We need a brick setting gantry robot for heavy-clay works. It straddles the kiln track and carries whole layers of hollow clay blocks between a belt table and a tunnel kiln car, in either direction. In our customers' older plants people still do this by hand and can't keep up. We'd sell six a year with our plants. Aim for a mid-priced machine: cost counts, but a stopped kiln costs the customer more.

A layer measures 1,275 mm across the track, 936 along it and 250 high. Most weigh about 200 kg, but rate it for 335 kg a layer. A car carries five packs across at 1,380 centres and four rows at 1,440, six layers high on a deck 1,000 above the floor. It's 6,960 wide, weighs 39 t full and has 220 clear underneath, with lugs 120 wide and 80 long at the row pitch, 560 right of centre. Every pack must be served without people shoving cars about. The belt bridges the track, top at 1,500, underside at 1,250, its middle 2,460 beyond the row being set. It takes layers either way round, so we must be able to turn them by 90 degrees. A trip from belt to car and back should take under a minute, and blocks should land within 10 mm.

The hall is dusty. It has 400 V three-phase with 22 kW for us, and air at 6 bar. The erection crane lifts 6 t with its hook at 10.5 m. Losing power or air must never drop a layer. Fence and gate the walkway side; the customer closes off the rest.

## Design

**What the layers and the minute ask for**

Six layers on the deck reach 2,500 mm, so a carried layer must pass above that and come down to 1,000. I carry it with its underside at 2,730 and give the lift 1,730 down and 70 up. The belt is 2,460 away. At 0.8 m/s along the track and 0.3 m/s in lift, a trip comes to about 55 s before ramps.

**Move the car or reach over it**

A bridge that reaches all four rows needs 3 × 1,440 = 4.3 m more runway. Instead the bridge works at one row and the machine draws the car forward by a row at a time. Empty rows wait under the belt and full ones leave at the front.

**Three grippers that spread**

Five grippers would take a whole row at once. But a layer's diagonal is 1,582 mm, more than the 1,380 pitch, so neighbours must move apart before they turn. At 1,680 pitch, five need 4 × 1,680 + 1,582 = 8.3 m, and there is 7.6 m between the columns. Three fit, and serve a row in two trips.

Each gripper hangs from a trolley that shifts 1,560 either way, so the outer ones reach 2,940 from the centre; the outer packs lie at 2,760. A 0.25 kW worm gearmotor drives each trolley along a common rack with 1.1 kN. With about 870 kg to move, that gives 1.3 m/s². A second motor of the same type turns a 100-tooth slewing ring with 220 N m. The layer has 335 × (1.275² + 0.936²)/12 = 70 kg m². If the gripper doubles that, 0.73 rad/s takes half a second.

**Gripping the two open faces**

Packs stand only 105 mm apart across the car, and an open jaw takes more than that. Between rows there is 504 mm, so the jaws grip along the track.

Two air cylinders pull each jaw. Bore 100 gives 2 × 0.6 × π/4 × (100² − 25²) = 8.8 kN. With friction of 0.6 on two jaws that holds 10.6 kN against 3.3 kN of weight, or 3.2 times. Bore 63 would hold only about 1.2 times. Each jaw has three rubber pads, one for each column of blocks, on spring blocks of 300 N/mm. A column 8 mm short still gets about 2.1 kN. A rocker and two links keep the jaws centred.

**Hanging the beam**

A rack lift would press on with its full force if a jaw landed on a pack. Ropes go slack, and a load pin at each rope sees it. So the beam hangs on four 12 mm ropes, and two 140 mm square posts stop it from swinging.

The hung mass is estimated at 3.6 t: beam 1.0, trolleys 1.6, layers 1.0. With the trolleys fully shifted to one end their mean position is 1,560 off centre, and that side's ropes, at 1,875, carry 0.5 + 2.6 × 1,560/(3.6 × 3,750) = 80%. Each of its two ropes then holds 14.1 kN, against load pins of 30 kN and rigging screws of 100 kN.

On drums of 280 pitch diameter, that side needs 28.3 kN × 0.14 m = 4.0 kN m. One gearbox would send such a torque along a 4 m cross shaft. I put an 8 kN m gearbox of ratio 35.2 at each side, so the cross shaft carries about 113 N m. Each gearbox has its own 200 N m brake and holds its side even if the cross shaft breaks. Lifting takes 35.3 kN × 0.3 m/s = 10.6 kW; the motor gives 15.

At the travel drive's peak the bridge brakes at 8 kN/8.4 t = 0.95 m/s². With all the hung mass taken at pad height and the trolleys at one end, the nearer post takes 70% of the push: 2.4 kN on 3.15 m, which is about 58 MPa in its 6 mm wall.

**Keeping the bridge square**

Driven wheels could pass on about 0.15 × half of 82 kN = 6.2 kN before slipping, less than the 8 kN peak, and dust makes it worse. So the wheels only carry, and a pinion on each side meshes with a rack. One 4 kW motor at mid-span turns both through a 50 mm shaft, so the sides can't run apart over the 7,740 gauge. Claws under the rails keep the pinions in mesh at the buffers. The girders are bought HEB 280; the centred hung load sags them about 3 mm.

**Steelwork for six a year**

Six machines don't pay for castings. Frames are S355 tube, sawn and welded, with laser- or plasma-cut plates drilled in jigs. Sections over 6 m are butt-welded, since our saw ends there; girders and trolley rails come cut to length. Gears are 42CrMo4, hobbed and hardened, and shafts ground C45. Bearings, gearboxes, cylinders and the racks for bridge and trolleys are bought.

On each side a braced pair of columns takes the braking force, and a single column stands at the rear. A raker props the left front column sideways.

**Drawing 39 t from below**

A toothed bar runs between two channels on the floor. Two dogs swing up, one on each side of a lug, and so hold the car both ways. Rolling drag at 1.5% is 5.7 kN; the 1.1 kW drive is set to 8 kN. At 0.1 m/s a full car holds 195 J. Cellular buffers of 80 × 80 meet it at the stops; their rating has to be checked against that and the drive's push. With the dogs down, nothing stands higher than 190.

**Lines, and what happens without power**

Cables and air reach the bridge by an energy chain beside the left runway, the beam by a hanging loop and a spring reel, and the trolleys by small chains. Gripper lines pass through the slewing rings. Every motor axis has a brake or a self-locking gear. Check valves hold the jaws without air or current, while nothing leaks.

**Putting it up**

Haulage and trestles come first, then runways, then the complete bridge. The lift beam goes in below with its trolleys, and the posts are lowered through their sleeves. With its foot above the upper rollers, a post reaches 9.35 m. For service, a pin locks each post to its sleeve.

**Check against the brief**

- 335 kg a layer: met on paper at 3.2 times, and at 2 × 0.6 × 2.1/1.1 = 2.3 times for a column 8 mm short; friction on dusty blocks is to be tested.
- Every pack, belt and deck heights, quarter turn: met, once the plant has brought a car's first lug to the dogs. Whether it can do so without people shoving is to be asked of the buyer.
- Under a minute: about 55 s from rated speeds, with a full 1,380 shift, a quarter turn and the 300 spread that it needs each way. Ramps come on top; to be timed.
- Within 10 mm: to be tested. Absolute encoders help, but rope stretch and sway add up.
- 22 kW: to be measured. 15 + 4 + 1.1 + 6 × 0.25 kW of motors and 0.24 kW of controls make 21.8, but the motors' losses come on top, so they mustn't all run at full load at once. The control keeps the travel motor off while the hoist runs; 17.8 kW then leaves 4.2 for losses, and a trip still takes about 55 s if the trolleys shift while the bridge travels, with lift, shift, turn and jaws one after another: 2 × ((1.23 + 1.73)/0.3 + (1.38 + 2 × 0.3)/0.14 + 90/42 + 50/35). The 2 × 0.3 is an outer trolley's way out for the turn and back.
- Car underside: met, with 30 mm to spare.
- Hook at 10.5 m: met, with 1.15 m for slings.
- 6 t crane: the bridge is estimated at 4.8 t; to be weighed.
- No dropped layer: missed. The brakes hold the beam, but the check valves hold the jaws only until a hose tears; leakage over hours is to be tested. Each clamp cylinder needs a spring-applied rod lock for over 8.8/2 = 4.4 kN. With the jaws fully in, only 8 mm is left between a cylinder's nose and its rod plate, so room for the lock has to be worked out.
- Fence and gate: fence provided, gate not yet safe. Its switches would miss an arm put through an open hoop, so 2 mm sheet closes the hoop, which is as high as the fence. Mesh won't do there: its 20 mm slots need 120 to what moves, and the car's lining passes about 20 from the gate's edge. The gate weighs 34 kg, where a low open hoop has 11.5, so its hinges are rated for 60. A strip behind them closes most of the slots beside the stiles. All this shuts in the stop button on the gate post, so a second one sits on the walkway side. But the packs pass about 100 mm from the gate's edge, and an arm fits in there. How to guard that gap has to be worked out, with a risk assessment.
- Mid price: not costed.
- Dusty hall: wheel bearings, slewing rings and boxes are sealed, but the bridge and trolley racks run open; their wear is to be tested.
- Stopped kiln: not shown. One hoist fault halts the setting, so spares and repair times have to be worked out.

Weak spots that stay open: the outer trolleys have 30 mm to the beam's end tubes and no buffer there. The small buffers are 30 long themselves, so the shift or the beam must change to make room. The rear columns have no sideways brace, so the trolleys shouldn't all start at once; whether the columns stand their peak of 3 × 2 kN has to be worked out before release. The service pins bend at about 230 MPa with the empty trolleys at one end, so they should be centred first. People work below, so that isn't enough: S355 would leave only 355/230 = 1.5 times. The pins are of quenched and tempered 42CrMo4, whose 750 MPa yield gives 750/230 = 3.3 times. The whole is estimated at 12.1 t: portal 3.5, bridge 4.8, lift beam with trolleys 2.6, and 1.2 for fence, gate, grout, floor rails and haulage.

**Open points**

The model below has none of these yet, and all hold up its release:
- Rod locks on the clamp cylinders.
- A guard for the gap between gate and packs.
- Buffers between the outer trolleys and the end tubes.

design.py (build123d, millimetres) builds the pieces and their assembly, and ends with product, the parts list, where each made piece names the folder of its shop programs. Its other words: bodies: what moves as one, the first standing still; joins: how the copies of a body hold; joints: a tree, each at 0 in the pose drawn; stops: copies that meet at the end of a range; loops: pins that close a linkage; couples: gears, screws, belts and cables; cables: drawn only; order: each copy with the way it comes from, and how far; show: about six seconds of the product at work; stands: false if it is held, hung or bolted down; mounted: what a wall, door or bench holds; yearly: how many are made in a year; spec: the ratings, loads, sizes and flows of such a product; drives: what moves each axis; tools: tool points with their payload. Part 1 of 6:

FILE: design.py
"""Gantry brick setter: a portal, a travelling bridge, a rope-hung lift beam and three layer grippers over a kiln car."""
import math
from collections import defaultdict, namedtuple

from build123d import *


Bar = namedtuple("Bar", "kind w h wall length")  # a length of stock, centred on its own z axis
Plate = namedtuple("Plate", "w h t")  # a plate, centred on its own xy plane
Gear = namedtuple("Gear", "module teeth face bore hub_d length set_screw")
Rack = namedtuple("Rack", "module teeth face height")
Chain = namedtuple("Chain", "ties lane way arm_x")  # a trolley's energy chain: the ties that its shelf hangs from, its side, the way to its loop, its tow arm
Key = namedtuple("Key", "w h shaft_depth hub_depth")
Links = namedtuple("Links", "w h side bolt")  # an energy chain: its section, the width of its side bands, its screws

SIDES = (-1, 1)
RIGHT, LEFT, BACK, FRONT, UP, DOWN = (1, 0, 0), (-1, 0, 0), (0, 1, 0), (0, -1, 0), (0, 0, 1), (0, 0, -1)


def grid(xs, ys):
    return [(x, y) for x in xs for y in ys]


def corners(x, y):
    return grid((-x, x), (-y, y))


def ring(d, count, first=0):
    turns = [math.radians(first + k * 360 / count) for k in range(count)]
    return [(d / 2 * math.cos(a), d / 2 * math.sin(a)) for a in turns]


def row(count, pitch):
    return [(k - (count - 1) / 2) * pitch for k in range(count)]


def rack_length(rack):
    return rack.teeth * math.pi * rack.module


def segment_holes(rack, segments, pitch):
    # A bought rack is laid in segments with four screws each; they are drawn as one
    return [middle + z for middle, z in grid(row(segments, rack_length(rack) / segments), row(4, pitch))]


def pitch_radius(gear):
    return gear.module * gear.teeth / 2


# ---------------------------------------------------------------- Standards
CLEAR = {5: 5.5, 6: 6.6, 8: 9, 10: 11, 12: 13.5, 16: 17.5, 20: 22, 24: 25}  # ISO 273 clearance holes
PITCH = {5: 0.8, 6: 1, 8: 1.25, 10: 1.5, 12: 1.75, 16: 2, 20: 2.5, 24: 3}
HEX_HEAD = {5: (8, 3.5), 6: (10, 4), 8: (13, 5.3), 10: (16, 6.4), 12: (18, 7.5), 16: (24, 10), 20: (30, 12.5), 24: (36, 15)}  # ISO 4017
CAP_HEAD = {5: (8.5, 4), 6: (10, 5), 8: (13, 6), 10: (16, 8), 12: (18, 10)}  # ISO 4762: head, socket
KEYS = {25: Key(8, 7, 4, 3.3), 30: Key(8, 7, 4, 3.3), 40: Key(12, 8, 5, 3.3), 50: Key(14, 9, 5.5, 3.8), 90: Key(25, 14, 9, 5.4)}  # DIN 6885
LEAD_IN = 1
SHAFT_LEAD_IN = 0.4
EDGE_BREAK = 0.3  # milled on the foot, trestle and finger plates and the carriage webs; all other cut edges are dressed by hand before painting
SHAFT_PLAY = 0.06
BACKLASH = 0.2
PRESSURE_ANGLE = 20
PILOT_PLAY = 0.1
DOWEL_D, DOWEL_LENGTH = 10, 30  # ISO 8752
SMALL_BUFFER_D, SMALL_BUFFER_LENGTH, SMALL_BUFFER_THREAD_DEPTH = 40, 30, 26
SMALL_LINKS, SMALL_LINKS_R, LARGE_LINKS = Links(70, 20, 16, 5), 65, Links(200, 44, 36, 6)
CHAIN_END_LENGTH, CHAIN_TONGUE_T = 55, 4

# ---------------------------------------------------------------- Portal
COLUMN_X = 3900
TRESTLE_Y, TRESTLE_SPREAD, REAR_COLUMN_Y = 1660, 940, 7020
GROUT, GROUT_PAD, BOND_LINE = Plate(520, 520, 30), Plate(100, 100, 5), 0.1
FOOT = Plate(450, 450, 25)
FOOT_HOLES, FOOT_HOLE_D = corners(175, 175), 32  # M24 anchors, with room to set the gauge
COLUMN = Bar("box", 200, 200, 6, 4050)
COLUMN_FOOT_Z = GROUT.t + FOOT.t
COLUMN_TOP = COLUMN_FOOT_Z + COLUMN.length
TIE = Bar("box", 120, 200, 5, TRESTLE_SPREAD - COLUMN.h)
DIAGONAL_ANGLE = 45
DIAGONAL = Bar("box", 100, 100, 4, TIE.length / math.cos(math.radians(DIAGONAL_ANGLE)))
DIAGONAL_Z = [3420 - k * TRESTLE_SPREAD for k in range(4)]
RAKER_STUB, RAKER_TOP, RAKER_X, RAKER_ANGLE = Bar("box", 150, 200, 5, 160), 3385, 4090, 15
RAKER = Bar("box", 120, 120, 5, (RAKER_TOP - COLUMN_FOOT_Z) / math.cos(math.radians(RAKER_ANGLE)))
TRESTLE_HEAD, COLUMN_HEAD, PAD_T = Plate(250, 1300, 25), Plate(250, 360, 25), 30
TRESTLE_BOLTS, COLUMN_BOLTS = grid((-90, 90), (-610, -45, 45, 610)), corners(90, 140)
RUNWAY = Bar("box", 200, 300, 8, 3295)  # two lengths butt-welded, as the saw ends at 6 m
RUNWAY_Y = 4085
RUNWAY_BOTTOM = COLUMN_TOP + TRESTLE_HEAD.t + PAD_T
RUNWAY_TOP = RUNWAY_BOTTOM + RUNWAY.h
PORTAL_HALF = COLUMN_X + RUNWAY.w / 2
CROSS_BEAM = Bar("channel", 220, 80, 10, PORTAL_HALF)  # two lengths butt-welded
END_PLATE, END_PLATE_HEEL = Plate(400, 325, 20), 240
END_BOLT_INSETS, END_BOLT_RISE = (120, 365), 60
RAIL, RAIL_X, RAIL_Y = Bar("rect", 50, 30, 0, 5900), 3870, 4250
RAIL_NECK, RAIL_NECK_X = Bar("rect", 25, 20, 0, RAIL.length), RAIL_X + 8  # leaves a lip for the hold-down claws
RAIL_TOP = RUNWAY_TOP + RAIL_NECK.h + RAIL.h
END_STOP, END_STOP_Y = Bar("box", 120, 80, 8, 190), (1155, 7345)
TRAVEL_RACK, TRAVEL_PINION = Rack(5, 216, 50, 50), Gear(5, 36, 50, 50, 80, 80, 10)
RACK_X, RACK_Z, RACK_TEETH_AHEAD = 3950, 4510, 48
TRAVEL_RACK_HOLES, TRAVEL_RACK_HOLE_DROP = segment_holes(TRAVEL_RACK, 2, 520), 7
RACK_SEAT = Bar("rect", 20, 60, 0, 3400)
TRAY, TRAY_X, TRAY_Y = Bar("channel", 300, 100, 3, 5400), -4630, 3550
TRAY_ARM, TRAY_ARM_Y = Bar("box", 50, 50, 4, 980), (950, 3500, 6050)
SWITCH_BRACKET, SWITCH_BRACKET_STEP, SWITCH_Y = Plate(80, 260, 8), (25, 70), (3250, 6350)
SWITCH, SWITCH_HOLES = Plate(40, 44, 40), [(0, -30), (0, 30)]
SWITCH_ON_BRACKET = (50, 190)

# ---------------------------------------------------------------- Bridge (y from its middle)
BRIDGE_Y = 3340
TRAVEL = (-640, 2460)
GIRDER_Y, GIRDER_Z = 600, 4690
GIRDER_FLANGE = Bar("rect", 280, 18, 0, 7500)  # HEB 280 of EN 10365
GIRDER_WEB, GIRDER_ROOT_R = Bar("rect", 10.5, 244, 0, GIRDER_FLANGE.length), 24
GIRDER_HALF = GIRDER_FLANGE.length / 2
GIRDER_BOTTOM, GIRDER_TOP = (GIRDER_Z + s * (GIRDER_WEB.h / 2 + GIRDER_FLANGE.h) for s in SIDES)
GIRDER_IN, GIRDER_OUT = (GIRDER_Y + s * GIRDER_FLANGE.w / 2 for s in SIDES)
GIRDER_END, GIRDER_BOLTS, GIRDER_DOWELS = Plate(280, 280, 20), corners(85, 75), [(-85, 0), (85, 0)]
CARRIAGE_WEB, CARRIAGE_Z = Plate(1780, 290, 20), 4685
CARRIAGE_X = GIRDER_HALF + GIRDER_END.t + CARRIAGE_WEB.t  # the web's outer face
CARRIAGE_FLANGE = Bar("rect", 100, 10, 0, CARRIAGE_WEB.w)
CLAW_T, CLAW_Y, CLAW_BOLTS = 30, 820, (-18, 18)
CLAW_BACK, CLAW_THROAT, CLAW_TOE, CLAW_ARM, CLAW_PLAY = -40, -7, 15, (32, 25), 3  # from the middle of the carriage flange
BOX_FLANGE, BOX_BOLTS, BOX_DOWELS = Plate(280, 290, 20), corners(115, 100), [(-115, 0), (115, 0)]
CHEEK, WHEEL_BOX_W = Plate(310, 280, 15), 180
BOX_FRONT, BOX_LID = Plate(WHEEL_BOX_W, CHEEK.h, 15), Plate(WHEEL_BOX_W, CHEEK.w + 15, 10)
WHEEL_D, WHEEL_W, WHEEL_HUB_D, WHEEL_HUB_W = 250, 60, 130, 76
WHEEL_Y, WHEEL_Z = CARRIAGE_WEB.w / 2 + 2 * BOX_FLANGE.t + CHEEK.w / 2, RAIL_TOP + WHEEL_D / 2
CHEEK_Z = CARRIAGE_Z - BOX_LID.t / 2
BEARING_BORE, BEARING_D, BEARING_W = 40, 80, 28  # sealed spherical roller bearing BS2-2208-2RS
WHEEL_SEAT_D = BEARING_D - 0.04  # P7, as the outer rings turn under load
WHEEL_SHOULDER_D, CIRCLIP_GROOVE_D, CIRCLIP_GROOVE_W = 70, 83.5, 2.65  # DIN 472 groove
AXLE_D, AXLE_LENGTH, AXLE_HEAD_D, AXLE_HEAD_T, AXLE_THREAD_DEPTH = BEARING_BORE - 0.02, WHEEL_BOX_W - 1, 55, 8, 36
SPACER_D, SPACER_LENGTH = 48, WHEEL_BOX_W / 2 - CHEEK.t - BEARING_W - 0.2
NOSE, NOSE_Z, NOSE_PLATE = Bar("box", 140, 140, 8, 100), 4610, Plate(140, 140, 20)
BUFFER_D, BUFFER_LENGTH = 125, 125
SIDE_ROLLER_D, ROLLER_ARM, ROLLER_ARM_Z, ROLLER_GUSSET = 150, Plate(70, 100, 25), 4556, Plate(70, 80, 10)
SIDE_ROLLER_PLAY, SIDE_ROLLER_THROW = 1.5, 4  # to the rail, set by turning the eccentric stud
SIDE_ROLLER_INSET = RAIL.w / 2 + SIDE_ROLLER_PLAY + SIDE_ROLLER_D / 2
SWITCH_FLAG, SWITCH_FLAG_Y = Bar("angle", 100, 50, 6, 226), 500
SWITCH_VANE, SWITCH_VANE_Y = Bar("angle", 40, 50, 6, 600), 530  # reaches each travel switch a braking distance before the end
VANE_BOLT_INSET, VANE_BOLT_Y = 18, (530, 580)
SHAFT_Y = 270
SHAFT_Z = RACK_Z + TRAVEL_RACK.height / 2 - TRAVEL_RACK.module + pitch_radius(TRAVEL_PINION)
TRAVEL_SHAFT, SHAFT_GAP = Bar("round", 50, 50, 0, 1985), 2
TRAVEL_KEY_LENGTH, TRAVEL_KEY_AT = 70, TRAVEL_SHAFT.length / 2 - 43
SHAFT_HOLE_D, FLANGE_BEARING_BOLTS, FLANGE_BEARING_T = 65, [(-92, 0), (92, 0)], 20  # UKFL 211 with sleeve H 2311
TRAVEL_RATIO, TRAVEL_MOTOR_HALF, TRAVEL_MOTOR_BOLTS = 17.1, 105, ring(142, 6)[:4]
CROSS_WEB, CROSS_FLAT = Plate(2 * GIRDER_Y - GIRDER_WEB.w, GIRDER_WEB.h, 12), Bar("rect", 150, 10, 0, 1440)
CABLE_WINDOW, CABLE_LANE_Y, CABLE_LANE_Z = (160, 60), -230, 4730
LANE_TRAY, LANE_BEARER, LANE_FLOOR = Bar("channel", 160, 40, 4, 2340), Bar("box", 40, 40, 3, CROSS_WEB.w), CABLE_LANE_Z - 9
CONDUIT_Y, CONDUIT_Z, CONDUIT_D, CONDUIT_HOLE_D = -765, 4790, 22, 40
CLIP_X = [-3660 + 425 * k for k in range(9)]
HANGER, HANGER_X, HANGER_Y = Bar("channel", 100, 100, 5, 410), -3640, (-710, 460)
HANGER_BOLTS, SENSOR_DROP = corners(25, 22), 10
POST, POST_X = Bar("box", 140, 140, 6, 3790), 2750
SLEEVE, SLEEVE_Z = Bar("box", 280, 280, 6, 970), 4865
LANE_END_X, LANE_PITCH, LOOP_CABLES = SLEEVE.w / 2 + CROSS_WEB.t - POST_X + LANE_TRAY.length, 20, (16, 12, 12)
LANE_Y = [CABLE_LANE_Y + y for y in row(7, LANE_PITCH)]
SLEEVE_RIB = Bar("rect", 15, 150, 0, CROSS_FLAT.length)
SLEEVE_FLANGE, SLEEVE_WINDOW = Plate(500, 500, 15), 180
BRACKET, BRACKET_R, BRACKET_BOLT_R, BRACKET_ACCESS_D = Bar("box", 100, 180, 8, 130), 155, (115, 195), 22
BRACKET_SETTING, JACK_LUG, JACK_DROP = 5, Bar("rect", 30, 20, 0, 15), 8  # a jack screw sets each bracket along its slots
LOCK_PIN_D, LOCK_PIN_LENGTH, LOCK_HOLE_D, LOCK_Z, LOCK_PARK = 30, 320, 32, 5100, (-200, 200)  # pins each post to its sleeve for service
GUIDE_ROLLER_D, GUIDE_ROLLER_W, GUIDE_AXLE_DROP, PIN_D = 125, 80, 100, 20
GUIDE_ROLLER_R = POST.w / 2 + GUIDE_ROLLER_D / 2

# ---------------------------------------------------------------- Hoist
LIFT = (-1730, 70)
HOIST_RATIO, GEARBOX_RATIO = 2, 35.2
ROPE_X, ROPE_Y, ROPE_D = 1875, 350, 12
DRUM_PITCH_D, DRUM_FLANGE_D, DRUM_FLANGE_T, DRUM_HUB_D, DRUM_HUB_W = 280, 328, 8, 140, 24
DRUM_BARREL, DRUM_GROOVED = (-36, 106), (-14, 56)
DRUM_FACES = (DRUM_BARREL[0] - DRUM_FLANGE_T, DRUM_BARREL[1] + DRUM_FLANGE_T)
GROOVE_PITCH, GROOVE_DEPTH = 14, 4.5  # DIN 15061 for 12 mm rope
GROOVE_FLOOR, GROOVE_ANGLE = 7.5, 60  # three faces round the standard's 6.5 radius, as the lathe chases only straight flanks
DRUM_CREST_D, DRUM_LAND_D = DRUM_PITCH_D - ROPE_D + 2 * GROOVE_DEPTH, DRUM_PITCH_D - ROPE_D - 1
ROPE_TURNS, ROPE_TAIL_Z, ROPE_TAIL_ANGLE = 5, 72, 100  # three turns stay on the drum at the bottom of the lift
ROPE_CLAMP, ROPE_CLAMP_Z, ROPE_CLAMP_ANGLES = Plate(38, 30, 20), 86, (35, 75)  # on the barrel, so that the tail isn't bent
ROPE_GUARD, ROPE_GUARD_GAP = Plate(170, 80, 12), 3  # keeps slack turns in their groove
DRUM_X = ROPE_X + DRUM_PITCH_D / 2
PEDESTAL, PEDESTAL_X, PEDESTAL_Y = Bar("box", 120, 250, 6, 800), 2100, 520
BEARING_PAD = Plate(400, 110, 30)
PLUMMER_HEIGHT, PLUMMER_W, PLUMMER_FOOT, PLUMMER_BOLTS = 112, 160, Plate(380, 110, 40), [(-160, 0), (160, 0)]  # SNL 520 with sleeve H 320
DRUM_Z = GIRDER_TOP + PEDESTAL.h + BEARING_PAD.t + PLUMMER_HEIGHT
HOIST_Y, GEARBOX_HALF, GEARBOX_FOOT, GEARBOX_LENGTH = -755, 150, 180, 560
GEARBOX_BRAKE_D, GEARBOX_BRAKE = 217, (325, 425)  # on the input shaft, from the drum's axis
DRUM_SHAFT, DRUM_SHAFT_Y, SHAFT_KEEPER_D, SHAFT_KEEPER_T = Bar("round", 90, 90, 0, 1510), -150, 116, 10
DRUM_KEY_LENGTH, DRUM_KEY_Y = 90, (HOIST_Y - 60, HOIST_Y + 60, 90 - ROPE_Y, ROPE_Y - 90)
GEARBOX_BOLTS = grid((-120, 150), (-90, -30))  # from the drum's axis
TORQUE_ARM, TORQUE_ARM_AT = Plate(730, 200, 25), (210, -20)
TORQUE_X, TORQUE_Y = 2510, -690
TORQUE_CAP, TORQUE_BOLTS = Plate(160, 200, 20), [(-30, -72), (30, -72)]
TORQUE_BUFFER_D, TORQUE_BUFFER_T, TORQUE_HOLE_D = 56, 20, 25  # the arm floats between buffers, so that only its shaft locates the gearbox
TORQUE_LEG = Plate(150, DRUM_Z - GEARBOX_FOOT - TORQUE_ARM.t - TORQUE_BUFFER_T - TORQUE_CAP.t - GIRDER_TOP, 15)
SIGN, SIGN_X, SIGN_BOLTS, SIGN_BOLT_INSET, GEARBOX_TOP = Bar("angle", 50, 110, 5, 220), -110, (-70, 70), 30, 285
MOTOR_SEAT, MOTOR_BOLTS, MOTOR_HEIGHT = Plate(320, 280, 20), corners(135, 105), 140
MOTOR_SEAT_Z = DRUM_Z - MOTOR_HEIGHT - MOTOR_SEAT.t
MOTOR_CHEEK_X, MOTOR_CHEEK_T = 55, 15
HUB_BORE, HUB_D, HUB_LENGTH, HUB_FLANGE_D, HUB_FLANGE_T, HUB_SCREW_AT = 40, 65, 80, 125, 15, 50
HUB_BOLTS, HUB_PILOT_D, HUB_PILOT_LENGTH, CARDAN_ENDS = ring(100, 4, 45), 75, 2.5, (200, 1490)
ENCODER_PLATE, ENCODER_BOLTS, ENCODER_RISE = Plate(90, 260, 8), corners(26, 26), 85
ENCODER_BLOCK = Bar("rect", 70, 30, 0, 60)
REEL_D, REEL_W, REEL_X, REEL_Z = 400, 150, -1480, 4990
REEL_STAND, REEL_BOLTS = Plate(220, REEL_Z - GIRDER_TOP, 12), corners(50, 50)
SLIP_RING_D, SLIP_RING_LENGTH = 110, 70

# ---------------------------------------------------------------- Electrical boxes
ENCLOSURE, ENCLOSURE_WALL, ENCLOSURE_LUG_T = Plate(400, 300, 150), 2, 7
ENCLOSURE_BOLTS, LID_SCREWS = corners(215, 120), corners(188, 138)
BOX_PLATE = Plate(470, 300, 10)
EARTH_X, EARTH_Y, EARTH_LUG_T, EARTH_LUG_LENGTH = 217, -70, 2, 25
GLAND_X, GLAND_Z, GLAND_BORE = row(8, 44), (35, 85), 26
DIN_RAIL_Y, DIN_RAIL_SCREWS = (-40, 80), (-175, 175)
TERMINAL_H, MODULE_H = 50, 100
BASE_BOX_Z, BRIDGE_BOX_Z = 1400, 5010
SOCKET_PLATE, SOCKET_HOUSING, SOCKET_BOLTS, SOCKET_DROP = Plate(360, 100, 10), Plate(280, 70, 115), [(-158, 0), (158, 0)], 480
FEEDS = {9: 22, 10: 16, 11: 12, 12: 12, 13: 8, 14: 12}  # gland of the base box, and the incoming cable's diameter
POWER_BOX_X, CONTROL_BOX_X = -4110, -4070
BOX_ARM, BOX_ARM_Y = Bar("box", 60, 80, 4, 990), -350
BOX_ARM_X = -GIRDER_HALF - BOX_ARM.length / 2
TRAY_CHAIN_Y = BRIDGE_Y + BOX_ARM_Y + sum(TRAVEL) / 2  # the energy chain's fixed end lies at the middle of the travel

# ---------------------------------------------------------------- Lift beam
BEAM = Bar("box", 100, 150, 5, 6000)
BEAM_END = BEAM._replace(length=560)  # butt-welded on where the moment is small, as the saw ends at 6 m
BEAM_HALF, BEAM_END_X = BEAM.length / 2 + BEAM_END.length, (BEAM.length + BEAM_END.length) / 2
BEAM_Y, BEAM_BOTTOM = 480, 3520
BEAM_TOP, BEAM_IN, BEAM_OUT = BEAM_BOTTOM + BEAM.h, BEAM_Y - BEAM.w / 2, BEAM_Y + BEAM.w / 2
END_TUBE = Bar("box", 100, 100, 4, 2 * BEAM_OUT)
RAIL_RIB, RAIL_RIB_TOE, RAIL_RIB_X = Plate(40, 100, 10), 30, row(12, 625)
TROLLEY_RAIL, TROLLEY_TRACK = Bar("channel", 86.5, 36, 7, 2 * (BEAM_HALF - END_TUBE.w)), 63  # the rollers' own calibrated profile, in one length
BEAM_TIE, BEAM_TIE_X = Bar("box", 100, 60, 4, 2 * BEAM_IN), (-POST_X, -1400, -915, 1400, POST_X)
SPINE, SPINE_X = Bar("box", 160, 140, 5, 1600), 2100
SPINE_TOP = BEAM_TOP + SPINE.h
SPIGOT, SPIGOT_LEAD_IN, POST_BOLTS, POST_BOLT_RISE = Plate(114, 130, 30), 15, (-28, 28), 70
POST_CAP = Plate(150, 150, 10)
ROPE_TUBE, ROPE_LUG = Bar("box", 60, 60, 5, 480), Plate(80, 135, 20)
ROPE_LINK, ROPE_LINK_PITCH, ROPE_EYE_LENGTH = Plate(70, 150, 10), 80, 270
ADJUSTER, ADJUSTER_THREAD = (45, 155), 40  # a sleeve with left and right threads sets each rope by 20 either way
LOAD_PIN_HEAD = 35
ROPE_PIN_Z = BEAM_TOP + ROPE_LUG.h - ROPE_LUG.w / 2
TUBE_CLEAT, CLEAT_BOLTS, CLEAT_DROP = Bar("angle", 30, 60, 6, 200), (-75, 75), 40
FLAG, FLAG_X, FLAG_BOLT_DROPS = Bar("rect", 30, 8, 0, 340), (-1180, 815), (25, 125)
SADDLE_X, SADDLE_BOLTS = (1240, 3450), (-40, 40)
TOP_SWITCH_X, TOP_SWITCH_PLATE, TOP_SWITCH_RISE = 3090, Plate(50, 170, 8), 35
SHIFT_RACK, SMALL_PINION = Rack(4, 480, 40, 40), Gear(4, 20, 40, 25, 50, 55, 6)
SHIFT_RACK_Z, SHIFT_RACK_HOLES, SHIFT_RACK_HOLE_DROP = 3545, segment_holes(SHIFT_RACK, 3, 600), 4
SHIFT_RACK_HOLE_D = 12  # ISO 273 coarse for M10, as the end screws lie 5.8 m apart
RACK_LEDGE = Bar("rect", 28, 20, 0, 5900)  # ends behind the roots of the teeth
MAST, MAST_X = Bar("channel", 120, 80, 4, 1610), BEAM_TIE_X[2]
MAST_FOOT, MAST_BOLTS = Plate(90, 160, 12), grid((-25, 25), (40, 130))
MAST_TIE_HOLES = grid([-44], row(24, 50))
CABLE_HORN, CABLE_HORN_TOP, CABLE_HORN_AT = Plate(280, 150, 6), 60, (-950, -450)
AIR_PLATE, AIR_PLATE_Y = Plate(800, 160, 12), -440
RECEIVER_X, RECEIVER_BOLTS, AIR_PORT_RISE = -130, corners(150, 60), 135
AIR_Z = BEAM_TOP + AIR_PLATE.t + AIR_PORT_RISE
REGULATOR_X, REGULATOR_BOLTS = 320, [(-55, 0), (55, 0)]
DUMP_VALVE, DUMP_VALVE_X, DUMP_VALVE_BOLTS = Plate(56, 60, 160), 220, [(0, -55), (0, 55)]
CHAIN_SHELF, CHAIN_SHELF_Y, CHAIN_SHELF_Z, CHAIN_BOLT_RISE = Bar("angle", 80, 40, 4, 1700), 35, 3445, 25
CHAIN_HANGER = Bar("rect", 50, 10, 0, BEAM_TOP - BEAM_TIE.h - CHAIN_SHELF_Z)
CHAINS = (Chain(BEAM_TIE_X[:2], 1, -1, 200), Chain(BEAM_TIE_X[1:3], -1, -1, -200), Chain(BEAM_TIE_X[3:], 1, 1, -200))
CHAIN_LANE_Y, CHAIN_FIXED_AT, CHAIN_FLOOR = 80, CHAIN_SHELF.length / 2 - 25, CHAIN_SHELF_Z + CHAIN_SHELF.wall
TOW_ARM, TOW_ARM_Y, TOW_ARM_W = Plate(125, 197, 12), 45, 35
HEAD_BOX_X, HEAD_BOX_Y = 500, 370

# ---------------------------------------------------------------- Trolleys and grippers (x and y from their middle)
GRIPPER_X = (-1380, 0, 1380)
SHIFT, TURN, TURN_OVERRUN = 1560, 90, 5
TURN_RANGE = (-TURN_OVERRUN, TURN + TURN_OVERRUN)
JAW_STROKE, JAW_SQUEEZE = 50, 30  # outward and inward from where the pads touch a layer
JAW_TRAVEL = JAW_STROKE + JAW_SQUEEZE
TROLLEY_PLATE, TROLLEY_Z, HOSE_HOLE_D = Plate(980, 890, 12), 3370, 200
RING_PILOT_D, WORM_PILOT_D, PILOT_LENGTH = 232, 60, 4  # their seats are milled in one set-up, and fix the gears' centre distance
TROLLEY_TOP = TROLLEY_Z + TROLLEY_PLATE.t
TROLLEY_TUBE, TROLLEY_TUBE_X = Bar("box", 150, 50, 3, 830), 415
LEAST_PITCH = 1320  # the trolleys' buffers meet before their layers do
BUFFER_BAR = Bar("rect", 40, 40, 0, (LEAST_PITCH - TROLLEY_PLATE.w) / 2 - SMALL_BUFFER_LENGTH)
CARRIER, CARRIER_BOLTS, CARRIER_THREAD_DEPTH = Plate(150, 130, 25), (-50, 50), 30
CARRIER_Y = TROLLEY_TUBE.length / 2 + CARRIER.t / 2
TROLLEY_ROLLER_D, JAW_ROLLER_D, STUD_LENGTH = 62.5, 70.1, 24  # combined rollers
TROLLEY_SIDE_PLAY, JAW_SIDE_PLAY = 0.2, 0.8  # from each axial roller to its channel's back; the jaws' takes the scatter of the runners' plate
TROLLEY_ROLLER_Z = BEAM_BOTTOM - (TROLLEY_RAIL.w + TROLLEY_TRACK - TROLLEY_ROLLER_D) / 2
RING_GEAR, RING_HEIGHT = Gear(4, 100, 43, 310, 0, 43, 0), 55  # slewing ring
RING_INNER_BOLTS, RING_OUTER_BOLTS = ring(260, 8, 22.5), ring(350, 8, 22.5)
WORM_HALF, WORM_BOLTS = 65, ring(85, 4, 45)  # worm gearbox size 50
SHIFT_MOTOR_Y = BEAM_IN - SHIFT_RACK.height + SHIFT_RACK.module - pitch_radius(SMALL_PINION)
TURN_MOTOR_Y = -pitch_radius(RING_GEAR) - pitch_radius(SMALL_PINION)
MODULE_AT, MODULE_BOLTS = (-210, 290), [(-100, 0), (100, 0)]
TURNTABLE_D, TURNTABLE_T = 420, 15
TURN_LUG, TURN_LUG_R, TURN_LUG_ANGLE, TURN_EAR = Bar("rect", 60, 20, 0, 50), 255, 45, (295, 50)
TURN_STOP = Bar("rect", 50, 25, 0, 50)
FRAME_TOP = TROLLEY_Z - RING_HEIGHT - TURNTABLE_T
OUTER_BAR, OUTER_BAR_Y = Bar("box", 70, 70, 8, 740), 495
INNER_BAR, INNER_BAR_Y = Bar("box", 70, 70, 5, 970), 115
GUIDE, GUIDE_X, GUIDE_HALF, GUIDE_TRACK = Bar("channel", 90, 45, 10, 1060), 235, 60, 74  # milled between its flanges
GUIDE_Z = FRAME_TOP - OUTER_BAR.h - GUIDE.w / 2
JAW_PLAY = 1  # takes the pull of the welds
LOW_ROLLER_Z, HIGH_ROLLER_Z = (GUIDE_Z + s * (GUIDE_TRACK - JAW_ROLLER_D - JAW_PLAY) / 2 for s in SIDES)
JAW_ROLLERS = ((170, LOW_ROLLER_Z, 1), (215, HIGH_ROLLER_Z, -1), (400, LOW_ROLLER_Z, -1), (445, HIGH_ROLLER_Z, 1))  # y, z and the side of the blade
TAB, TAB_HOLES = Plate(150, 170, 8), corners(50, 50)
CYLINDER_BORE, CYLINDER_ROD_D, CYLINDER_LENGTH, AIR_PRESSURE = 100, 25, 138 + JAW_TRAVEL, 0.6  # ISO 15552; N/mm2
CYLINDER_FLANGE, CYLINDER_BOLTS = Plate(180, 110, 16), corners(75, 37.5)  # ISO 15552 flange MF2
CYLINDER_X, CYLINDER_SEAT = 420, Plate(CYLINDER_FLANGE.w, 170, 15)
CYLINDER_Y = INNER_BAR_Y + INNER_BAR.w / 2 + CYLINDER_SEAT.t
CYLINDER_PORTS, CYLINDER_PORT_REACH = (36, CYLINDER_LENGTH - 4), 71  # G1/2 push-in fittings
JAW_BEAM, JAW_FACE, JAW_TOP = Bar("box", 80, 120, 10, 1110), 530, 3120  # its wall is tapped for the finger plates
BLADE_T, BLADE_TIP, BLADE_TOP, BLADE_HEEL = 25, 130, 95, (30, 110)
JAW_LUG, JAW_LUG_FACE = Plate(120, 108, 15), 520
ROD_PLATE, ROD_PLATE_BOLTS, ROD_THREAD_LENGTH = Plate(55, 86, 30), [(0, -28), (0, 28)], 22  # M20 x 1.5 rod end of ISO 15552
ROD_POCKET_DEPTH, ROD_FLOAT, ROD_END_PLAY = 22, 2, 0.3  # the rod's end floats in a greased pocket, as the jaw rocks on its rollers
ROD_SEAT_BORE, ROD_SEAT_MOUTH, ROD_SEAT_D, ROD_SEAT_T, ROD_SEAT_SLOPE = 27, 34, 36, 10, 30
ROD_COLLAR_LENGTH, ROD_COLLAR_CROWN, ROD_BALL_R = 25 - ROD_END_PLAY, 0.5, 30  # it pulls by a ball face and pushes by a crowned end
FINGER, FINGER_X = Plate(366, 370, 10), row(3, 370)
FINGER_BOLT_X, FINGER_BOLT_Z = row(4, 106), (-28, -88)  # from the top edge
FINGER_BOLTS = grid(FINGER_BOLT_X, FINGER_BOLT_Z)
PAD, PAD_BACK_T, PAD_DROP, PAD_BOLTS = Plate(300, 160, 10), 12, 270, [(-100, 0), (100, 0)]
PAD_SPRING_T = 40
ROCKER_ARM, LINK_PITCH, LINK_W, LINK_T, LINK_PIN_D, LINK_FLOAT = 110, 410, 50, 15, 25, 0.5
PIVOT_D, PIVOT_LENGTH, PIVOT_HEAD_D, PIVOT_HEAD_T = LINK_PIN_D - 0.08, LINK_T + 2 * LINK_FLOAT, 35, 5
JAW_EAR, JAW_EAR_HOLE = Plate(50, 130, LINK_T), -40
ROCKER_SEAT, VALVE_BOLTS = Plate(2 * (GUIDE_X - GUIDE_HALF), 80, 15), [(-65, 0), (65, 0)]

# ---------------------------------------------------------------- Blocks, kiln car and its haulage
BLOCK_W, BLOCK_H, BLOCK_D, PACK_LAYERS = 425, 250, 234, 6
PACK_DEPTH, PACK_X = 4 * BLOCK_D, row(5, 1380)
ROW_PITCH = 1440
ROW_Y = [PACK_DEPTH / 2 + k * ROW_PITCH for k in range(4)]
CAR_Y, CAR_HALF_W, CAR_HALF_L = sum(ROW_Y) / 4, 3425, 2888
CAR_RANGE = (-2 * ROW_PITCH, 1200)  # with these packs on it, up to the table
LUG_BOTTOM, CHASSIS_BOTTOM, CHASSIS_TOP, LINING_TOP, DECK_TOP = 220, 390, 480, 850, 1000
LOAD_Z = DECK_TOP - LIFT[0]  # underside of a layer in the jaws
UNFINISHED_LAYERS = 4  # and a loose one, in the packs under the grippers
LOAD_DROP = LOAD_Z - DECK_TOP - UNFINISHED_LAYERS * BLOCK_H
LUG_W, LUG_T = 120, 80  # one for each row; the first is the front wall of the car's end beam
LUG_Y = [k * ROW_PITCH + LUG_T / 2 - CAR_HALF_L for k in range(4)]
TABLE, TABLE_Y, TABLE_TOP = Plate(7440, 1400, 250), BRIDGE_Y + TRAVEL[1], 1500  # the plant's belt bridges the track, and empty cars pass under it
FLOOR_RAIL, FLOOR_RAIL_X = Bar("rect", 60, 10, 0, 6000), (-2750, -950, 950, 2750)  # only the heads of rails that are cast into the floor
FLOOR_RAIL_Y = [CAR_Y + y for y in row(2, FLOOR_RAIL.length)]
# With its dogs swung down, all of the haulage unit stays 30 under the car
HAUL_X, HAUL_Y, HAUL_PINION_Y = 560, -50, -950
HAUL_BEAM, HAUL_RAIL = Bar("box", 150, 160, 4, 6000), Bar("channel", 75, 30, 5, 6000)
HAUL_RAIL_HALF = 64  # leaves the welded pusher 1.2 of play to each side
SLEEPER, SLEEPER_X, SLEEPER_HOLES = Plate(560, 100, 15), 555, [(-250, 0), (250, 0)]
HAUL_BED, HAUL_BED_X, HAUL_BED_HOLES = Plate(640, 260, SLEEPER.t), 600, [(-290, 100), (260, 100)]
HAUL_MOTOR_X, HAUL_MOTOR_HEIGHT, HAUL_MOTOR_FOOT_T, HAUL_MOTOR_BOLTS = 740, 110, 16, corners(95, 55)
HAUL_CASE_TOP, HAUL_MOTOR_DROP = 60, 25  # from the output's axis
HAUL_RACK, HAUL_PINION, HAUL_TEETH_AHEAD = Rack(5, 210, 50, 60), Gear(5, 18, 50, 30, 60, 75, 8), 8
HAUL_RACK_Z = SLEEPER.t + HAUL_MOTOR_HEIGHT - pitch_radius(HAUL_PINION) + HAUL_RACK.module - HAUL_RACK.height / 2
HAUL_RACK_TOP, HAUL_RAIL_TOP = HAUL_RACK_Z + HAUL_RACK.height / 2, SLEEPER.t + HAUL_RAIL.w
HAUL_ROLLER_Z = SLEEPER.t + HAUL_RAIL.wall + TROLLEY_ROLLER_D / 2
HAUL_RACK_Y = HAUL_PINION_Y + (HAUL_RACK.teeth / 2 - HAUL_TEETH_AHEAD) * math.pi * HAUL_RACK.module
RACK_PAD = Plate(HAUL_RACK.face, 160, HAUL_RACK_Z - HAUL_RACK.height / 2 - SLEEPER.t)  # greased; holds the rack up to its pinion
RACK_COVER, PINION_HOOD, COVER_SCREWS = Bar("rect", 120, 4, 0, 1600), Bar("channel", 140, 90, 4, 160), corners(48, 700)
RACK_COVER_Y = [HAUL_PINION_Y + y for y in row(2, RACK_COVER.length + PINION_HOOD.w - 20)]
CAR_SENSOR_Y, CAR_SENSOR_SCREWS = -1480, [(0, -25), (0, 25)]
DOG_CARRIAGE = Bar("rect", HAUL_RACK.face, HAUL_RACK.height, 0, 570)
DOG_CARRIAGE_Y = HAUL_RACK_Y + (rack_length(HAUL_RACK) + DOG_CARRIAGE.length) / 2
HAUL_ROLLERS, DOG_ROLLERS = ((-1580, 1), (-1520, -1)), ((-245, 1), (-185, -1), (185, -1), (245, 1))  # y, and the side of the bar
DOG, DOG_HUB_D, DOG_PLAY, DOG_SWING = Plate(60, 135, 40), 70, 2, 90  # two dogs swing up, one on each side of a lug
DOG_Y, DOG_RISE, DOG_AT = CAR_Y + LUG_Y[2], 50, (LUG_T + DOG.t) / 2 + DOG_PLAY
DOG_Z, DOG_CHEEK_D, DOG_CHEEK_AT = HAUL_RACK_TOP + DOG_RISE, 80, DOG_AT + DOG.t + 0.5
DOG_SHAFT, DOG_SHAFT_AT, CROSS_PIN_LENGTH = Bar("round", 40, 40, 0, 300), -25, 60
DOG_DRIVE_AT, DOG_DRIVE_PIN_AT, DOG_DRIVE_LENGTH, DOG_DRIVE_SCREWS = -185, -155, 110, (125, 150)
DOG_SLOT_W, DOG_SHAFT_FLOAT = 10.5, 2  # the shaft slides on the drive's pin, so that the car's thrust stays out of the drive
DOG_GLAND_AT, DOG_GLAND_FLATS, DOG_GLAND_LENGTH = (-25, 20), 15, 20
DOG_TOW_ARM_T, DOG_CHAIN_X = 12, 740
DOG_TOW_Y = DOG_CARRIAGE_Y - DOG_CARRIAGE.length / 2 + 2 * DOG_TOW_ARM_T
DOG_CHAIN_Y = DOG_TOW_Y - ROW_PITCH / 2
PUSHER_STOP, PUSHER_STOP_SCREWS, PUSHER_OVERRUN = Bar("rect", 50, 65, 0, 130), (-25, 25), 20
PUSHER_BUFFER_D, PUSHER_BUFFER_LENGTH, PUSHER_BUFFER_THREAD_DEPTH = 80, 80, 26  # stops a full car that the dogs hold
PUSHER_STOP_GAP = PUSHER_OVERRUN + PUSHER_BUFFER_LENGTH + PUSHER_STOP.length / 2
PUSHER_STOP_Y = (HAUL_RACK_Y - rack_length(HAUL_RACK) / 2 - ROW_PITCH - PUSHER_STOP_GAP, DOG_CARRIAGE_Y + DOG_CARRIAGE.length / 2 + PUSHER_STOP_GAP)
SLEEPER_Y = (*PUSHER_STOP_Y, CAR_SENSOR_Y, DOG_CHAIN_Y)

# ---------------------------------------------------------------- Fence and gate
FENCE_FOOT, FENCE_FOOT_HOLES = Plate(120, 280, 15), [(0, -115), (0, 115)]
POST_FOOT_Z = GROUT_PAD.t + FENCE_FOOT.t
GATE_POST, GATE_POST_X, GATE_POST_Y = Bar("box", 90, 160, 6, 2400), 4180, -920
GATE_POST_FACE = GATE_POST_Y - GATE_POST.h / 2
BUTTON_HOLE_Z, BUTTON_HOLES, LAMP_BOLTS, LAMP_BOLT_Z = 2320, corners(22, 35), (-22, 22), 2405
POST_HOLE_Z = [980 + z for z in row(3, 760)]
STOP_BUTTON_Z = 1600
FENCE_POST, FENCE_X, FENCE_Y = Bar("box", 60, 60, 6, 2140), 4295, [-960 + 2440 * k for k in range(5)]
PANEL_Z, PANEL_H, PANEL_BOLTS, MESH_PITCH = 1140, 2020, (-800, 800), (25, 200)  # slots of 20 need 120 to what moves, by ISO 13857
PANEL_L = FENCE_Y[1] - FENCE_Y[0] - FENCE_POST.h
PANEL_BOLT_X = FENCE_X - 7
FENCE_END, FENCE_END_BOLTS, FENCE_END_ACCESS_D = Bar("box", 90, 60, 6, PANEL_H), row(4, 660), 18
FENCE_END_X = GATE_POST_X + GATE_POST.w / 2 + FENCE_END.w / 2
WALKWAY_BUTTON_Y = -5  # from the end post's middle, clear of the mesh
STILE, GATE_Z, HINGE_X, STILE_OFFSET = Bar("rect", 30, 30, 0, 1980), 1160, 4052, 28  # a finger has room between the stiles
GATE_BRACKET, GATE_BRACKET_X, GATE_BRACKET_RISE, GATE_BRACKET_BOLTS = Plate(160, 70, 6), 4139, 900, [(55, -18), (55, 18), (18, 0)]
GATE_Y = GATE_POST_FACE - GATE_BRACKET.t - STILE.h / 2
HINGE_Y, HINGE_RISE, HINGE_SCREWS = GATE_Y - STILE.h / 2 - 9, 750, (-32, 32)
HOOP_D, HOOP_WALL, HOOP_W, HOOP_H, HOOP_R = 25, 2.5, 495, 1945, 75
GATE_SHEET_T, GATE_SHEET_SNIPE = 2, 45  # its sniped corners end on the hoop's bends
GATE_RAIL = Bar("rect", 8, 30, 0, HOOP_W - HOOP_D / 2)
GATE_STOP, GATE_STOP_X = Plate(138, 1720, 6), 4081  # a strip that also closes the slots beside the stiles
GATE_SWITCH, GATE_SWITCH_HEEL, GATE_PLUG_LENGTH, GATE_SWITCH_SCREWS = Plate(75, 30, 22), 18, 55, [(0, -7), (0, 7)]


# ================================================================ Features that many pieces share
def frame(x=0, y=0, z=0, along=UP, across=None):
    """A plane whose z runs along the given way."""
    along = Vector(along).normalized()
    if across is None:
        across = RIGHT if abs(along.Z) > 0.999 else Vector(UP).cross(along)
    return Plane((x, y, z), x_dir=across, z_dir=along)


def at(x=0, y=0, z=0, along=UP, across=None):
    return Location(frame(x, y, z, along, across))


def section(bar):
    """The cross-section of a stock bar."""
    with BuildSketch() as sketch:
        if bar.kind == "round":
            Circle(bar.w / 2)
        elif bar.kind == "rect":
            Rectangle(bar.w, bar.h)
        elif bar.kind == "box":
            RectangleRounded(bar.w, bar.h, 2 * bar.wall)
            RectangleRounded(bar.w - 2 * bar.wall, bar.h - 2 * bar.wall, bar.wall, mode=Mode.SUBTRACT)
        elif bar.kind == "channel":
            Rectangle(bar.w, bar.h, align=(Align.CENTER, Align.MIN))
            with Locations((0, bar.wall)):
                Rectangle(bar.w - 2 * bar.wall, bar.h, align=(Align.CENTER, Align.MIN), mode=Mode.SUBTRACT)
        else:
            Rectangle(bar.w, bar.h, align=Align.MIN)
            with Locations((bar.wall, bar.wall)):
                Rectangle(bar.w, bar.h, align=Align.MIN, mode=Mode.SUBTRACT)
    return sketch.sketch


def outline(points):
    """A face inside straight edges, looking up."""
    area = sum(a[0] * b[1] - a[1] * b[0] for a, b in zip(points, [*points[1:], points[0]]))
    return Face(Wire.make_polygon(points if area > 0 else points[::-1]))


def slab(sketch, thickness, plane=Plane.XY, mode=Mode.ADD):
    """Extrudes a sketch evenly to both sides of a plane."""
    extrude(plane.offset(-thickness / 2) * sketch, thickness, dir=plane.z_dir, mode=mode)


def stock(bar):
    slab(section(bar), bar.length)


def mitred(bar, angle):
    """A bar with two parallel mitres."""
    slab(section(bar), bar.length + 2 * bar.w)
    normal = Vector(-math.tan(math.radians(angle)), 0, 1)
    for end in SIDES:
        split(bisect_by=Plane((0, 0, end * bar.length / 2), z_dir=normal * -end))


def blank(plate):
    Box(*plate)


def holes(points, d):
    """Holes right through, along z."""
    with Locations(*points):
        Hole(d / 2)


def rounds(points, along, d, length, mode=Mode.ADD):
    with Locations(*[at(*point, along) for point in points]):
        Cylinder(d / 2, length, align=(Align.CENTER, Align.CENTER, Align.MIN), mode=mode)


def drill(points, along, d, depth):
    rounds(points, along, d, depth, Mode.SUBTRACT)


def block(xs, ys, zs, mode=Mode.ADD):
    """A box between two x, two y and two z; a single number stands for as much to each side."""
    spans = [v if isinstance(v, tuple) else (-v, v) for v in (xs, ys, zs)]
    with Locations(tuple((a + b) / 2 for a, b in spans)):
        Box(*(abs(b - a) for a, b in spans), mode=mode)


def rounded(w, h, r, x=0, y=0):
    with BuildSketch() as sketch:
        with Locations((x, y)):
            RectangleRounded(w, h, r)
    return sketch.sketch


def hexagon(across_flats):
    return outline(ring(across_flats / math.cos(math.pi / 6), 6))


def turned(profile):
    """Revolves (radius, z) points about z."""
    revolve(Plane.XZ * outline(profile), Axis.Z)


def stepped(steps, plane=Plane.XY, play=0, mode=Mode.ADD):
    """Cylinders (d, from, to) in a line; with play, the room that they turn in."""
    for d, start, end in steps:
        with Locations(plane.offset((start + end) / 2)):
            Cylinder(d / 2 + play, end - start + 4 * play, mode=mode)


def room(steps, plane=Plane.XY):
    stepped(steps, plane, 0.04, Mode.SUBTRACT)


def shifted(points, x, y):
    return [(u + x, v + y) for u, v in points]


def hub_keyway(bore, zs):
    """DIN 6885 keyway on the +x side of a bore along z."""
    block((0, bore / 2 + KEYS[bore].hub_depth), KEYS[bore].w / 2, zs, Mode.SUBTRACT)


def key_outline(shaft_d, length):
    with BuildSketch() as sketch:
        SlotOverall(length, KEYS[shaft_d].w)
    return sketch.sketch


def ground_shaft(bar):
    r, half, c = (bar.w - SHAFT_PLAY) / 2, bar.length / 2, SHAFT_LEAD_IN
    turned([(0, -half), (r - c, -half), (r, c - half), (r, half - c), (r - c, half), (0, half)])


def keyed_shaft(bar, key_length, keys_at):
    """A ground shaft with DIN 6885 keyseats on its +y side."""
    ground_shaft(bar)
    for z in keys_at:
        floor = frame(0, bar.w / 2 - KEYS[bar.w].shaft_depth, z, BACK, UP)
        extrude(floor * key_outline(bar.w, key_length), KEYS[bar.w].h, mode=Mode.SUBTRACT)


def gear_outline(gear):
    """Hobbed involute teeth, with a gap on +x."""
    m, r, angle = gear.module, pitch_radius(gear), math.radians(PRESSURE_ANGLE)
    half_gap, tip_round, depth = math.pi * m / 4 + BACKLASH / 2, 0.2 * m, 1.05 * m
    corner = half_gap - depth * math.tan(angle) - tip_round / math.cos(angle)

    def root(lean):
        across, out = depth * math.tan(lean) + tip_round * math.sin(lean), r - depth - tip_round * math.cos(lean)
        return math.hypot(across, out), math.atan2(across, out) + (corner - depth * math.tan(lean)) / r

    def flank(radius):
        roll = math.acos(r * math.cos(angle) / radius)
        return radius, half_gap / r + math.tan(roll) - roll - math.tan(angle) + angle

    foot = [root(math.radians(lean)) for lean in (0, 25, 45, 60, 90 - PRESSURE_ANGLE)]
    face = [foot[-1], flank(r), flank(r + m)]
    step, edges = 2 * math.pi / gear.teeth, []

    def spot(point, gap, side):
        return Vector(point[0], 0).rotate(Axis.Z, math.degrees(gap * step + side * point[1]))

    for gap in range(gear.teeth):
        edges += [Edge.make_three_point_arc(*(spot(p, gap, side) for p in arc)) for side in SIDES for arc in (foot[:3], foot[2:], face)]
        edges.append(Edge.make_line(spot(foot[0], gap, -1), spot(foot[0], gap, 1)))
        edges.append(Edge.make_line(spot(face[-1], gap, 1), spot(face[-1], gap + 1, -1)))
    return Face(Wire(edges))


def pinion_profile(gear):
    """The turned blank: teeth from z = 0, then the hub."""
    bore, tip, hub, c = gear.bore / 2, pitch_radius(gear) + gear.module, gear.hub_d / 2, LEAD_IN
    return [(bore + c, 0), (tip, 0), (tip, gear.face), (hub, gear.face), (hub, gear.length - c), (hub - c, gear.length),
            (bore + c, gear.length), (bore, gear.length - c), (bore, c)]


def pinion(gear):
    with BuildPart() as piece:
        extrude(gear_outline(gear), gear.face, dir=UP)
        stepped([(gear.hub_d, gear.face, gear.length)])
        Hole(gear.bore / 2)
        ends = piece.faces().filter_by(Plane.XY).sort_by(Axis.Z)
        chamfer([*ends[-1].edges(), *ends[0].inner_wires()[0].edges()], LEAD_IN)
        hub_keyway(gear.bore, (0, gear.length))
        drill([(gear.hub_d / 2, 0, (gear.face + gear.length) / 2)], LEFT, gear.set_screw, gear.hub_d / 2)
    return piece.part


def toothed_bar(rack):
    """A rack along z with its teeth toward +y, and half a tooth at each end."""
    m, top, half, slope = rack.module, rack.height / 2, rack_length(rack) / 2, math.tan(math.radians(PRESSURE_ANGLE))
    half_gap = math.pi * m / 4 + BACKLASH / 2
    mouth, floor, root = half_gap + m * slope, half_gap - 1.25 * m * slope, top - 2.25 * m
    break_ = 0.1 * m
    flank = [(mouth, top), (floor + break_ * slope, root + break_), (floor - break_, root)]
    points = [(half, -top), (-half, -top), (-half, top)]
    for z in row(rack.teeth, math.pi * m):
        points += [(z - u, v) for u, v in flank] + [(z + u, v) for u, v in flank[::-1]]
    slab(outline([*points, (half, top)]), rack.face, frame(along=LEFT, across=UP))


def band_offsets(links):
    """Where an energy chain's side bands and screws lie, from its middle."""
    return row(2, links.w - links.side)


def plain_bar(bar):
    with BuildPart() as piece:
        stock(bar)
    return piece.part


def drilled_plate(plate, *patterns):
    """A rectangular plate with (points, diameter) hole patterns."""
    with BuildPart() as piece:
        blank(plate)
        for points, d in patterns:
            holes(points, d)
    return piece.part


# ================================================================ Portal
def make_foot_plate():
    return drilled_plate(FOOT, (FOOT_HOLES, FOOT_HOLE_D))


def make_column():
    return plain_bar(COLUMN)


def make_trestle_tie():
    return plain_bar(TIE)


def make_diagonal():
    with BuildPart() as piece:
        mitred(DIAGONAL, DIAGONAL_ANGLE)
    return piece.part


def make_raker_stub():
    return plain_bar(RAKER_STUB)


def make_raker():
    with BuildPart() as piece:
        mitred(RAKER, RAKER_ANGLE)
    return piece.part


def make_trestle_head():
    return drilled_plate(TRESTLE_HEAD, (TRESTLE_BOLTS, CLEAR[20]))


def make_column_head():
    return drilled_plate(COLUMN_HEAD, (COLUMN_BOLTS, CLEAR[20]))


def make_trestle_pad():
    return drilled_plate(TRESTLE_HEAD._replace(t=PAD_T), (TRESTLE_BOLTS, 20))


def make_column_pad():
    return drilled_plate(COLUMN_HEAD._replace(t=PAD_T), (COLUMN_BOLTS, 20))


def make_runway():
    return plain_bar(RUNWAY)

def make_runway_end_plate():
    """From the runway's outer top corner; x runs inward."""
    w, h, t = END_PLATE
    with BuildPart() as piece:
        slab(outline([(0, 0), (w, 0), (w, -CROSS_BEAM.w), (END_PLATE_HEEL, -h), (0, -h)]), t)
        holes(grid(END_BOLT_INSETS, [-CROSS_BEAM.w / 2 + s * END_BOLT_RISE for s in SIDES]), 20)
        holes(grid(END_BOLT_INSETS, [-CROSS_BEAM.w / 2]), DOWEL_D)
    return piece.part


def make_cross_beam():
    stations = [CROSS_BEAM.length / 2 - inset for inset in END_BOLT_INSETS]
    with BuildPart() as piece:
        stock(CROSS_BEAM)
        drill([(s * END_BOLT_RISE, 0, z) for s, z in grid(SIDES, stations)], BACK, CLEAR[20], CROSS_BEAM.wall)
        drill([(0, 0, z) for z in stations], BACK, DOWEL_D, CROSS_BEAM.wall)
    return piece.part


def make_runway_rail():
    return plain_bar(RAIL)


def make_rail_neck():
    return plain_bar(RAIL_NECK)


def make_end_stop():
    return plain_bar(END_STOP)


def make_rack_seat():
    rise = RACK_Z - TRAVEL_RACK_HOLE_DROP - RUNWAY_TOP - RACK_SEAT.h / 2
    with BuildPart() as piece:
        stock(RACK_SEAT)
        drill([(RACK_SEAT.w / 2, rise, z) for z in TRAVEL_RACK_HOLES], LEFT, 12, RACK_SEAT.w)
    return piece.part


def make_travel_rack():
    with BuildPart() as piece:
        toothed_bar(TRAVEL_RACK)
        drill([(TRAVEL_RACK.face / 2, -TRAVEL_RACK_HOLE_DROP, z) for z in TRAVEL_RACK_HOLES], LEFT, CLEAR[12], TRAVEL_RACK.face)
    return piece.part


def make_cable_tray():
    with BuildPart() as piece:
        stock(TRAY)
        drill([(x, 0, TRAY_CHAIN_Y - TRAY_Y) for x in band_offsets(LARGE_LINKS)], BACK, LARGE_LINKS.bolt, TRAY.wall)
    return piece.part


def make_tray_arm():
    return plain_bar(TRAY_ARM)


def make_switch_bracket():
    (w, h, t), (step_x, step_y) = SWITCH_BRACKET, SWITCH_BRACKET_STEP
    with BuildPart() as piece:
        slab(outline([(0, 0), (w, 0), (w, h), (step_x, h), (step_x, step_y), (0, step_y)]), t)
        holes(shifted(SWITCH_HOLES, *SWITCH_ON_BRACKET), 5)
    return piece.part


def make_inlet_plate():
    return make_top_switch_plate()


def make_socket_plate():
    return drilled_plate(SOCKET_PLATE, (SOCKET_BOLTS, 8))


def make_box_plate():
    return drilled_plate(BOX_PLATE, (ENCLOSURE_BOLTS, 8), (grid((-EARTH_X, EARTH_X), [EARTH_Y]), 6))


# ================================================================ Bridge
def make_girder():
    with BuildPart() as piece:
        with BuildSketch() as profile:
            Rectangle(GIRDER_WEB.w, GIRDER_WEB.h)
            with Locations(*grid([0], row(2, GIRDER_WEB.h + GIRDER_FLANGE.h))):
                Rectangle(GIRDER_FLANGE.w, GIRDER_FLANGE.h)
            fillet(profile.vertices().filter_by_position(Axis.X, -GIRDER_WEB.w, GIRDER_WEB.w), GIRDER_ROOT_R)
        extrude(amount=GIRDER_HALF, both=True)
    return piece.part


def make_girder_end_plate():
    return drilled_plate(GIRDER_END, (GIRDER_BOLTS, CLEAR[20]), (GIRDER_DOWELS, DOWEL_D))


def cross_web(bolts, d):
    """Stands between the girders' webs, with a tongue down between their flanges."""
    x, y, tongue, foot = CROSS_WEB.w / 2, CROSS_WEB.h / 2, GIRDER_IN - 2, GIRDER_BOTTOM - GIRDER_Z
    shaft = (SHAFT_Y, SHAFT_Z - GIRDER_Z)
    snipe = GIRDER_ROOT_R
    side = [(tongue, foot), (tongue, -y), (x - snipe, -y), (x, snipe - y), (x, y - snipe), (x - snipe, y)]
    with BuildPart() as piece:
        slab(outline(side + [(-u, v) for u, v in side[::-1]]), CROSS_WEB.t)
        slab(rounded(*CABLE_WINDOW, 20, CABLE_LANE_Y, CABLE_LANE_Z - GIRDER_Z), CROSS_WEB.t, mode=Mode.SUBTRACT)
        holes([shaft], SHAFT_HOLE_D)
        holes(shifted(bolts, *shaft), d)
    return piece.part


def make_cross_web():
    return cross_web(FLANGE_BEARING_BOLTS, CLEAR[16])


def make_motor_web():
    return cross_web(TRAVEL_MOTOR_BOLTS, CLEAR[12])


def make_cross_flat():
    return plain_bar(CROSS_FLAT)


def make_lane_tray():
    return plain_bar(LANE_TRAY)


def make_lane_bearer():
    return plain_bar(LANE_BEARER)


def make_carriage_web():
    shaft = (SHAFT_Y, SHAFT_Z - CARRIAGE_Z)
    with BuildPart() as piece:
        blank(CARRIAGE_WEB)
        slab(rounded(*CABLE_WINDOW, 20, CABLE_LANE_Y, CABLE_LANE_Z - CARRIAGE_Z), CARRIAGE_WEB.t, mode=Mode.SUBTRACT)
        holes([(CONDUIT_Y, CONDUIT_Z - CARRIAGE_Z)], CONDUIT_HOLE_D)
        holes([shaft], SHAFT_HOLE_D)
        holes(shifted(FLANGE_BEARING_BOLTS, *shaft), 16)
        for end in SIDES:
            holes(shifted(GIRDER_BOLTS, end * GIRDER_Y, GIRDER_Z - CARRIAGE_Z), 20)
            holes(shifted(GIRDER_DOWELS, end * GIRDER_Y, GIRDER_Z - CARRIAGE_Z), DOWEL_D)
    return piece.part


def make_carriage_flange():
    """The lower one carries the claws; a driver reaches their screws through the upper one."""
    with BuildPart() as piece:
        stock(CARRIAGE_FLANGE)
        drill([(x, -CARRIAGE_FLANGE.h / 2, end * CLAW_Y) for x, end in grid(CLAW_BOLTS, SIDES)], BACK, CLEAR[12], CARRIAGE_FLANGE.h)
    return piece.part


def make_rail_claw():
    """Reaches under the rail's lip and keeps the bridge in mesh at the buffers; x runs outward, y up from its top."""
    top, (arm_x, arm_h) = CARRIAGE_Z - CARRIAGE_WEB.h / 2, CLAW_ARM
    sole, instep = RUNWAY_TOP + CLAW_PLAY - top, RAIL_TOP - RAIL.h - CLAW_PLAY - top
    with BuildPart() as piece:
        slab(outline([(CLAW_BACK, 0), (arm_x, 0), (arm_x, -arm_h), (CLAW_THROAT, -arm_h), (CLAW_THROAT, instep), (CLAW_TOE, instep),
                      (CLAW_TOE, sole), (CLAW_BACK, sole)]), CLAW_T)
        drill([(x, 0, 0) for x in CLAW_BOLTS], FRONT, 12, arm_h)
    return piece.part


def make_carriage_end_plate():
    return drilled_plate(BOX_FLANGE, (BOX_BOLTS, 16), (BOX_DOWELS, DOWEL_D))


def make_switch_flag():
    with BuildPart() as piece:
        stock(SWITCH_FLAG)
        drill([(y - SWITCH_FLAG_Y, 0, SWITCH_FLAG.length / 2 - VANE_BOLT_INSET) for y in VANE_BOLT_Y], BACK, CLEAR[6], SWITCH_FLAG.wall)
    return piece.part


def make_switch_vane():
    with BuildPart() as piece:
        stock(SWITCH_VANE)
        drill([(SWITCH_VANE.wall + VANE_BOLT_INSET, 0, y - SWITCH_VANE_Y) for y in VANE_BOLT_Y], BACK, 6, SWITCH_VANE.wall)
    return piece.part


def make_wheel_box_flange():
    return drilled_plate(BOX_FLANGE, (BOX_BOLTS, CLEAR[16]), (BOX_DOWELS, DOWEL_D))


def make_wheel_box_cheek():
    return drilled_plate(CHEEK, ([(0, WHEEL_Z - CHEEK_Z)], BEARING_BORE))


def make_wheel_box_front():
    return drilled_plate(BOX_FRONT)


def make_wheel_box_top():
    return drilled_plate(BOX_LID)


def make_nose():
    return plain_bar(NOSE)


def make_nose_plate():
    return drilled_plate(NOSE_PLATE, ([(0, 0)], 16))


def make_roller_arm():
    return drilled_plate(ROLLER_ARM, ([(SIDE_ROLLER_INSET - NOSE.w / 2 - ROLLER_ARM.w / 2, 0)], CLEAR[24]))


def make_roller_gusset():
    w, h, t = ROLLER_GUSSET
    with BuildPart() as piece:
        slab(outline([(0, 0), (w, 0), (w, t), (t, h), (0, h)]), t)
    return piece.part


def wheel_profile():
    r, half, seat, shoulder, c = WHEEL_D / 2, WHEEL_W / 2, WHEEL_SEAT_D / 2, WHEEL_SHOULDER_D / 2, LEAD_IN
    hub, end = WHEEL_HUB_D / 2, WHEEL_HUB_W / 2
    return [(shoulder, -end), (hub, -end), (hub, -half), (r - 2 * c, -half), (r, 2 * c - half), (r, half - 2 * c), (r - 2 * c, half),
            (hub, half), (hub, end), (seat + c, end), (seat, end - c), (seat, -BEARING_W), (shoulder, -BEARING_W)]
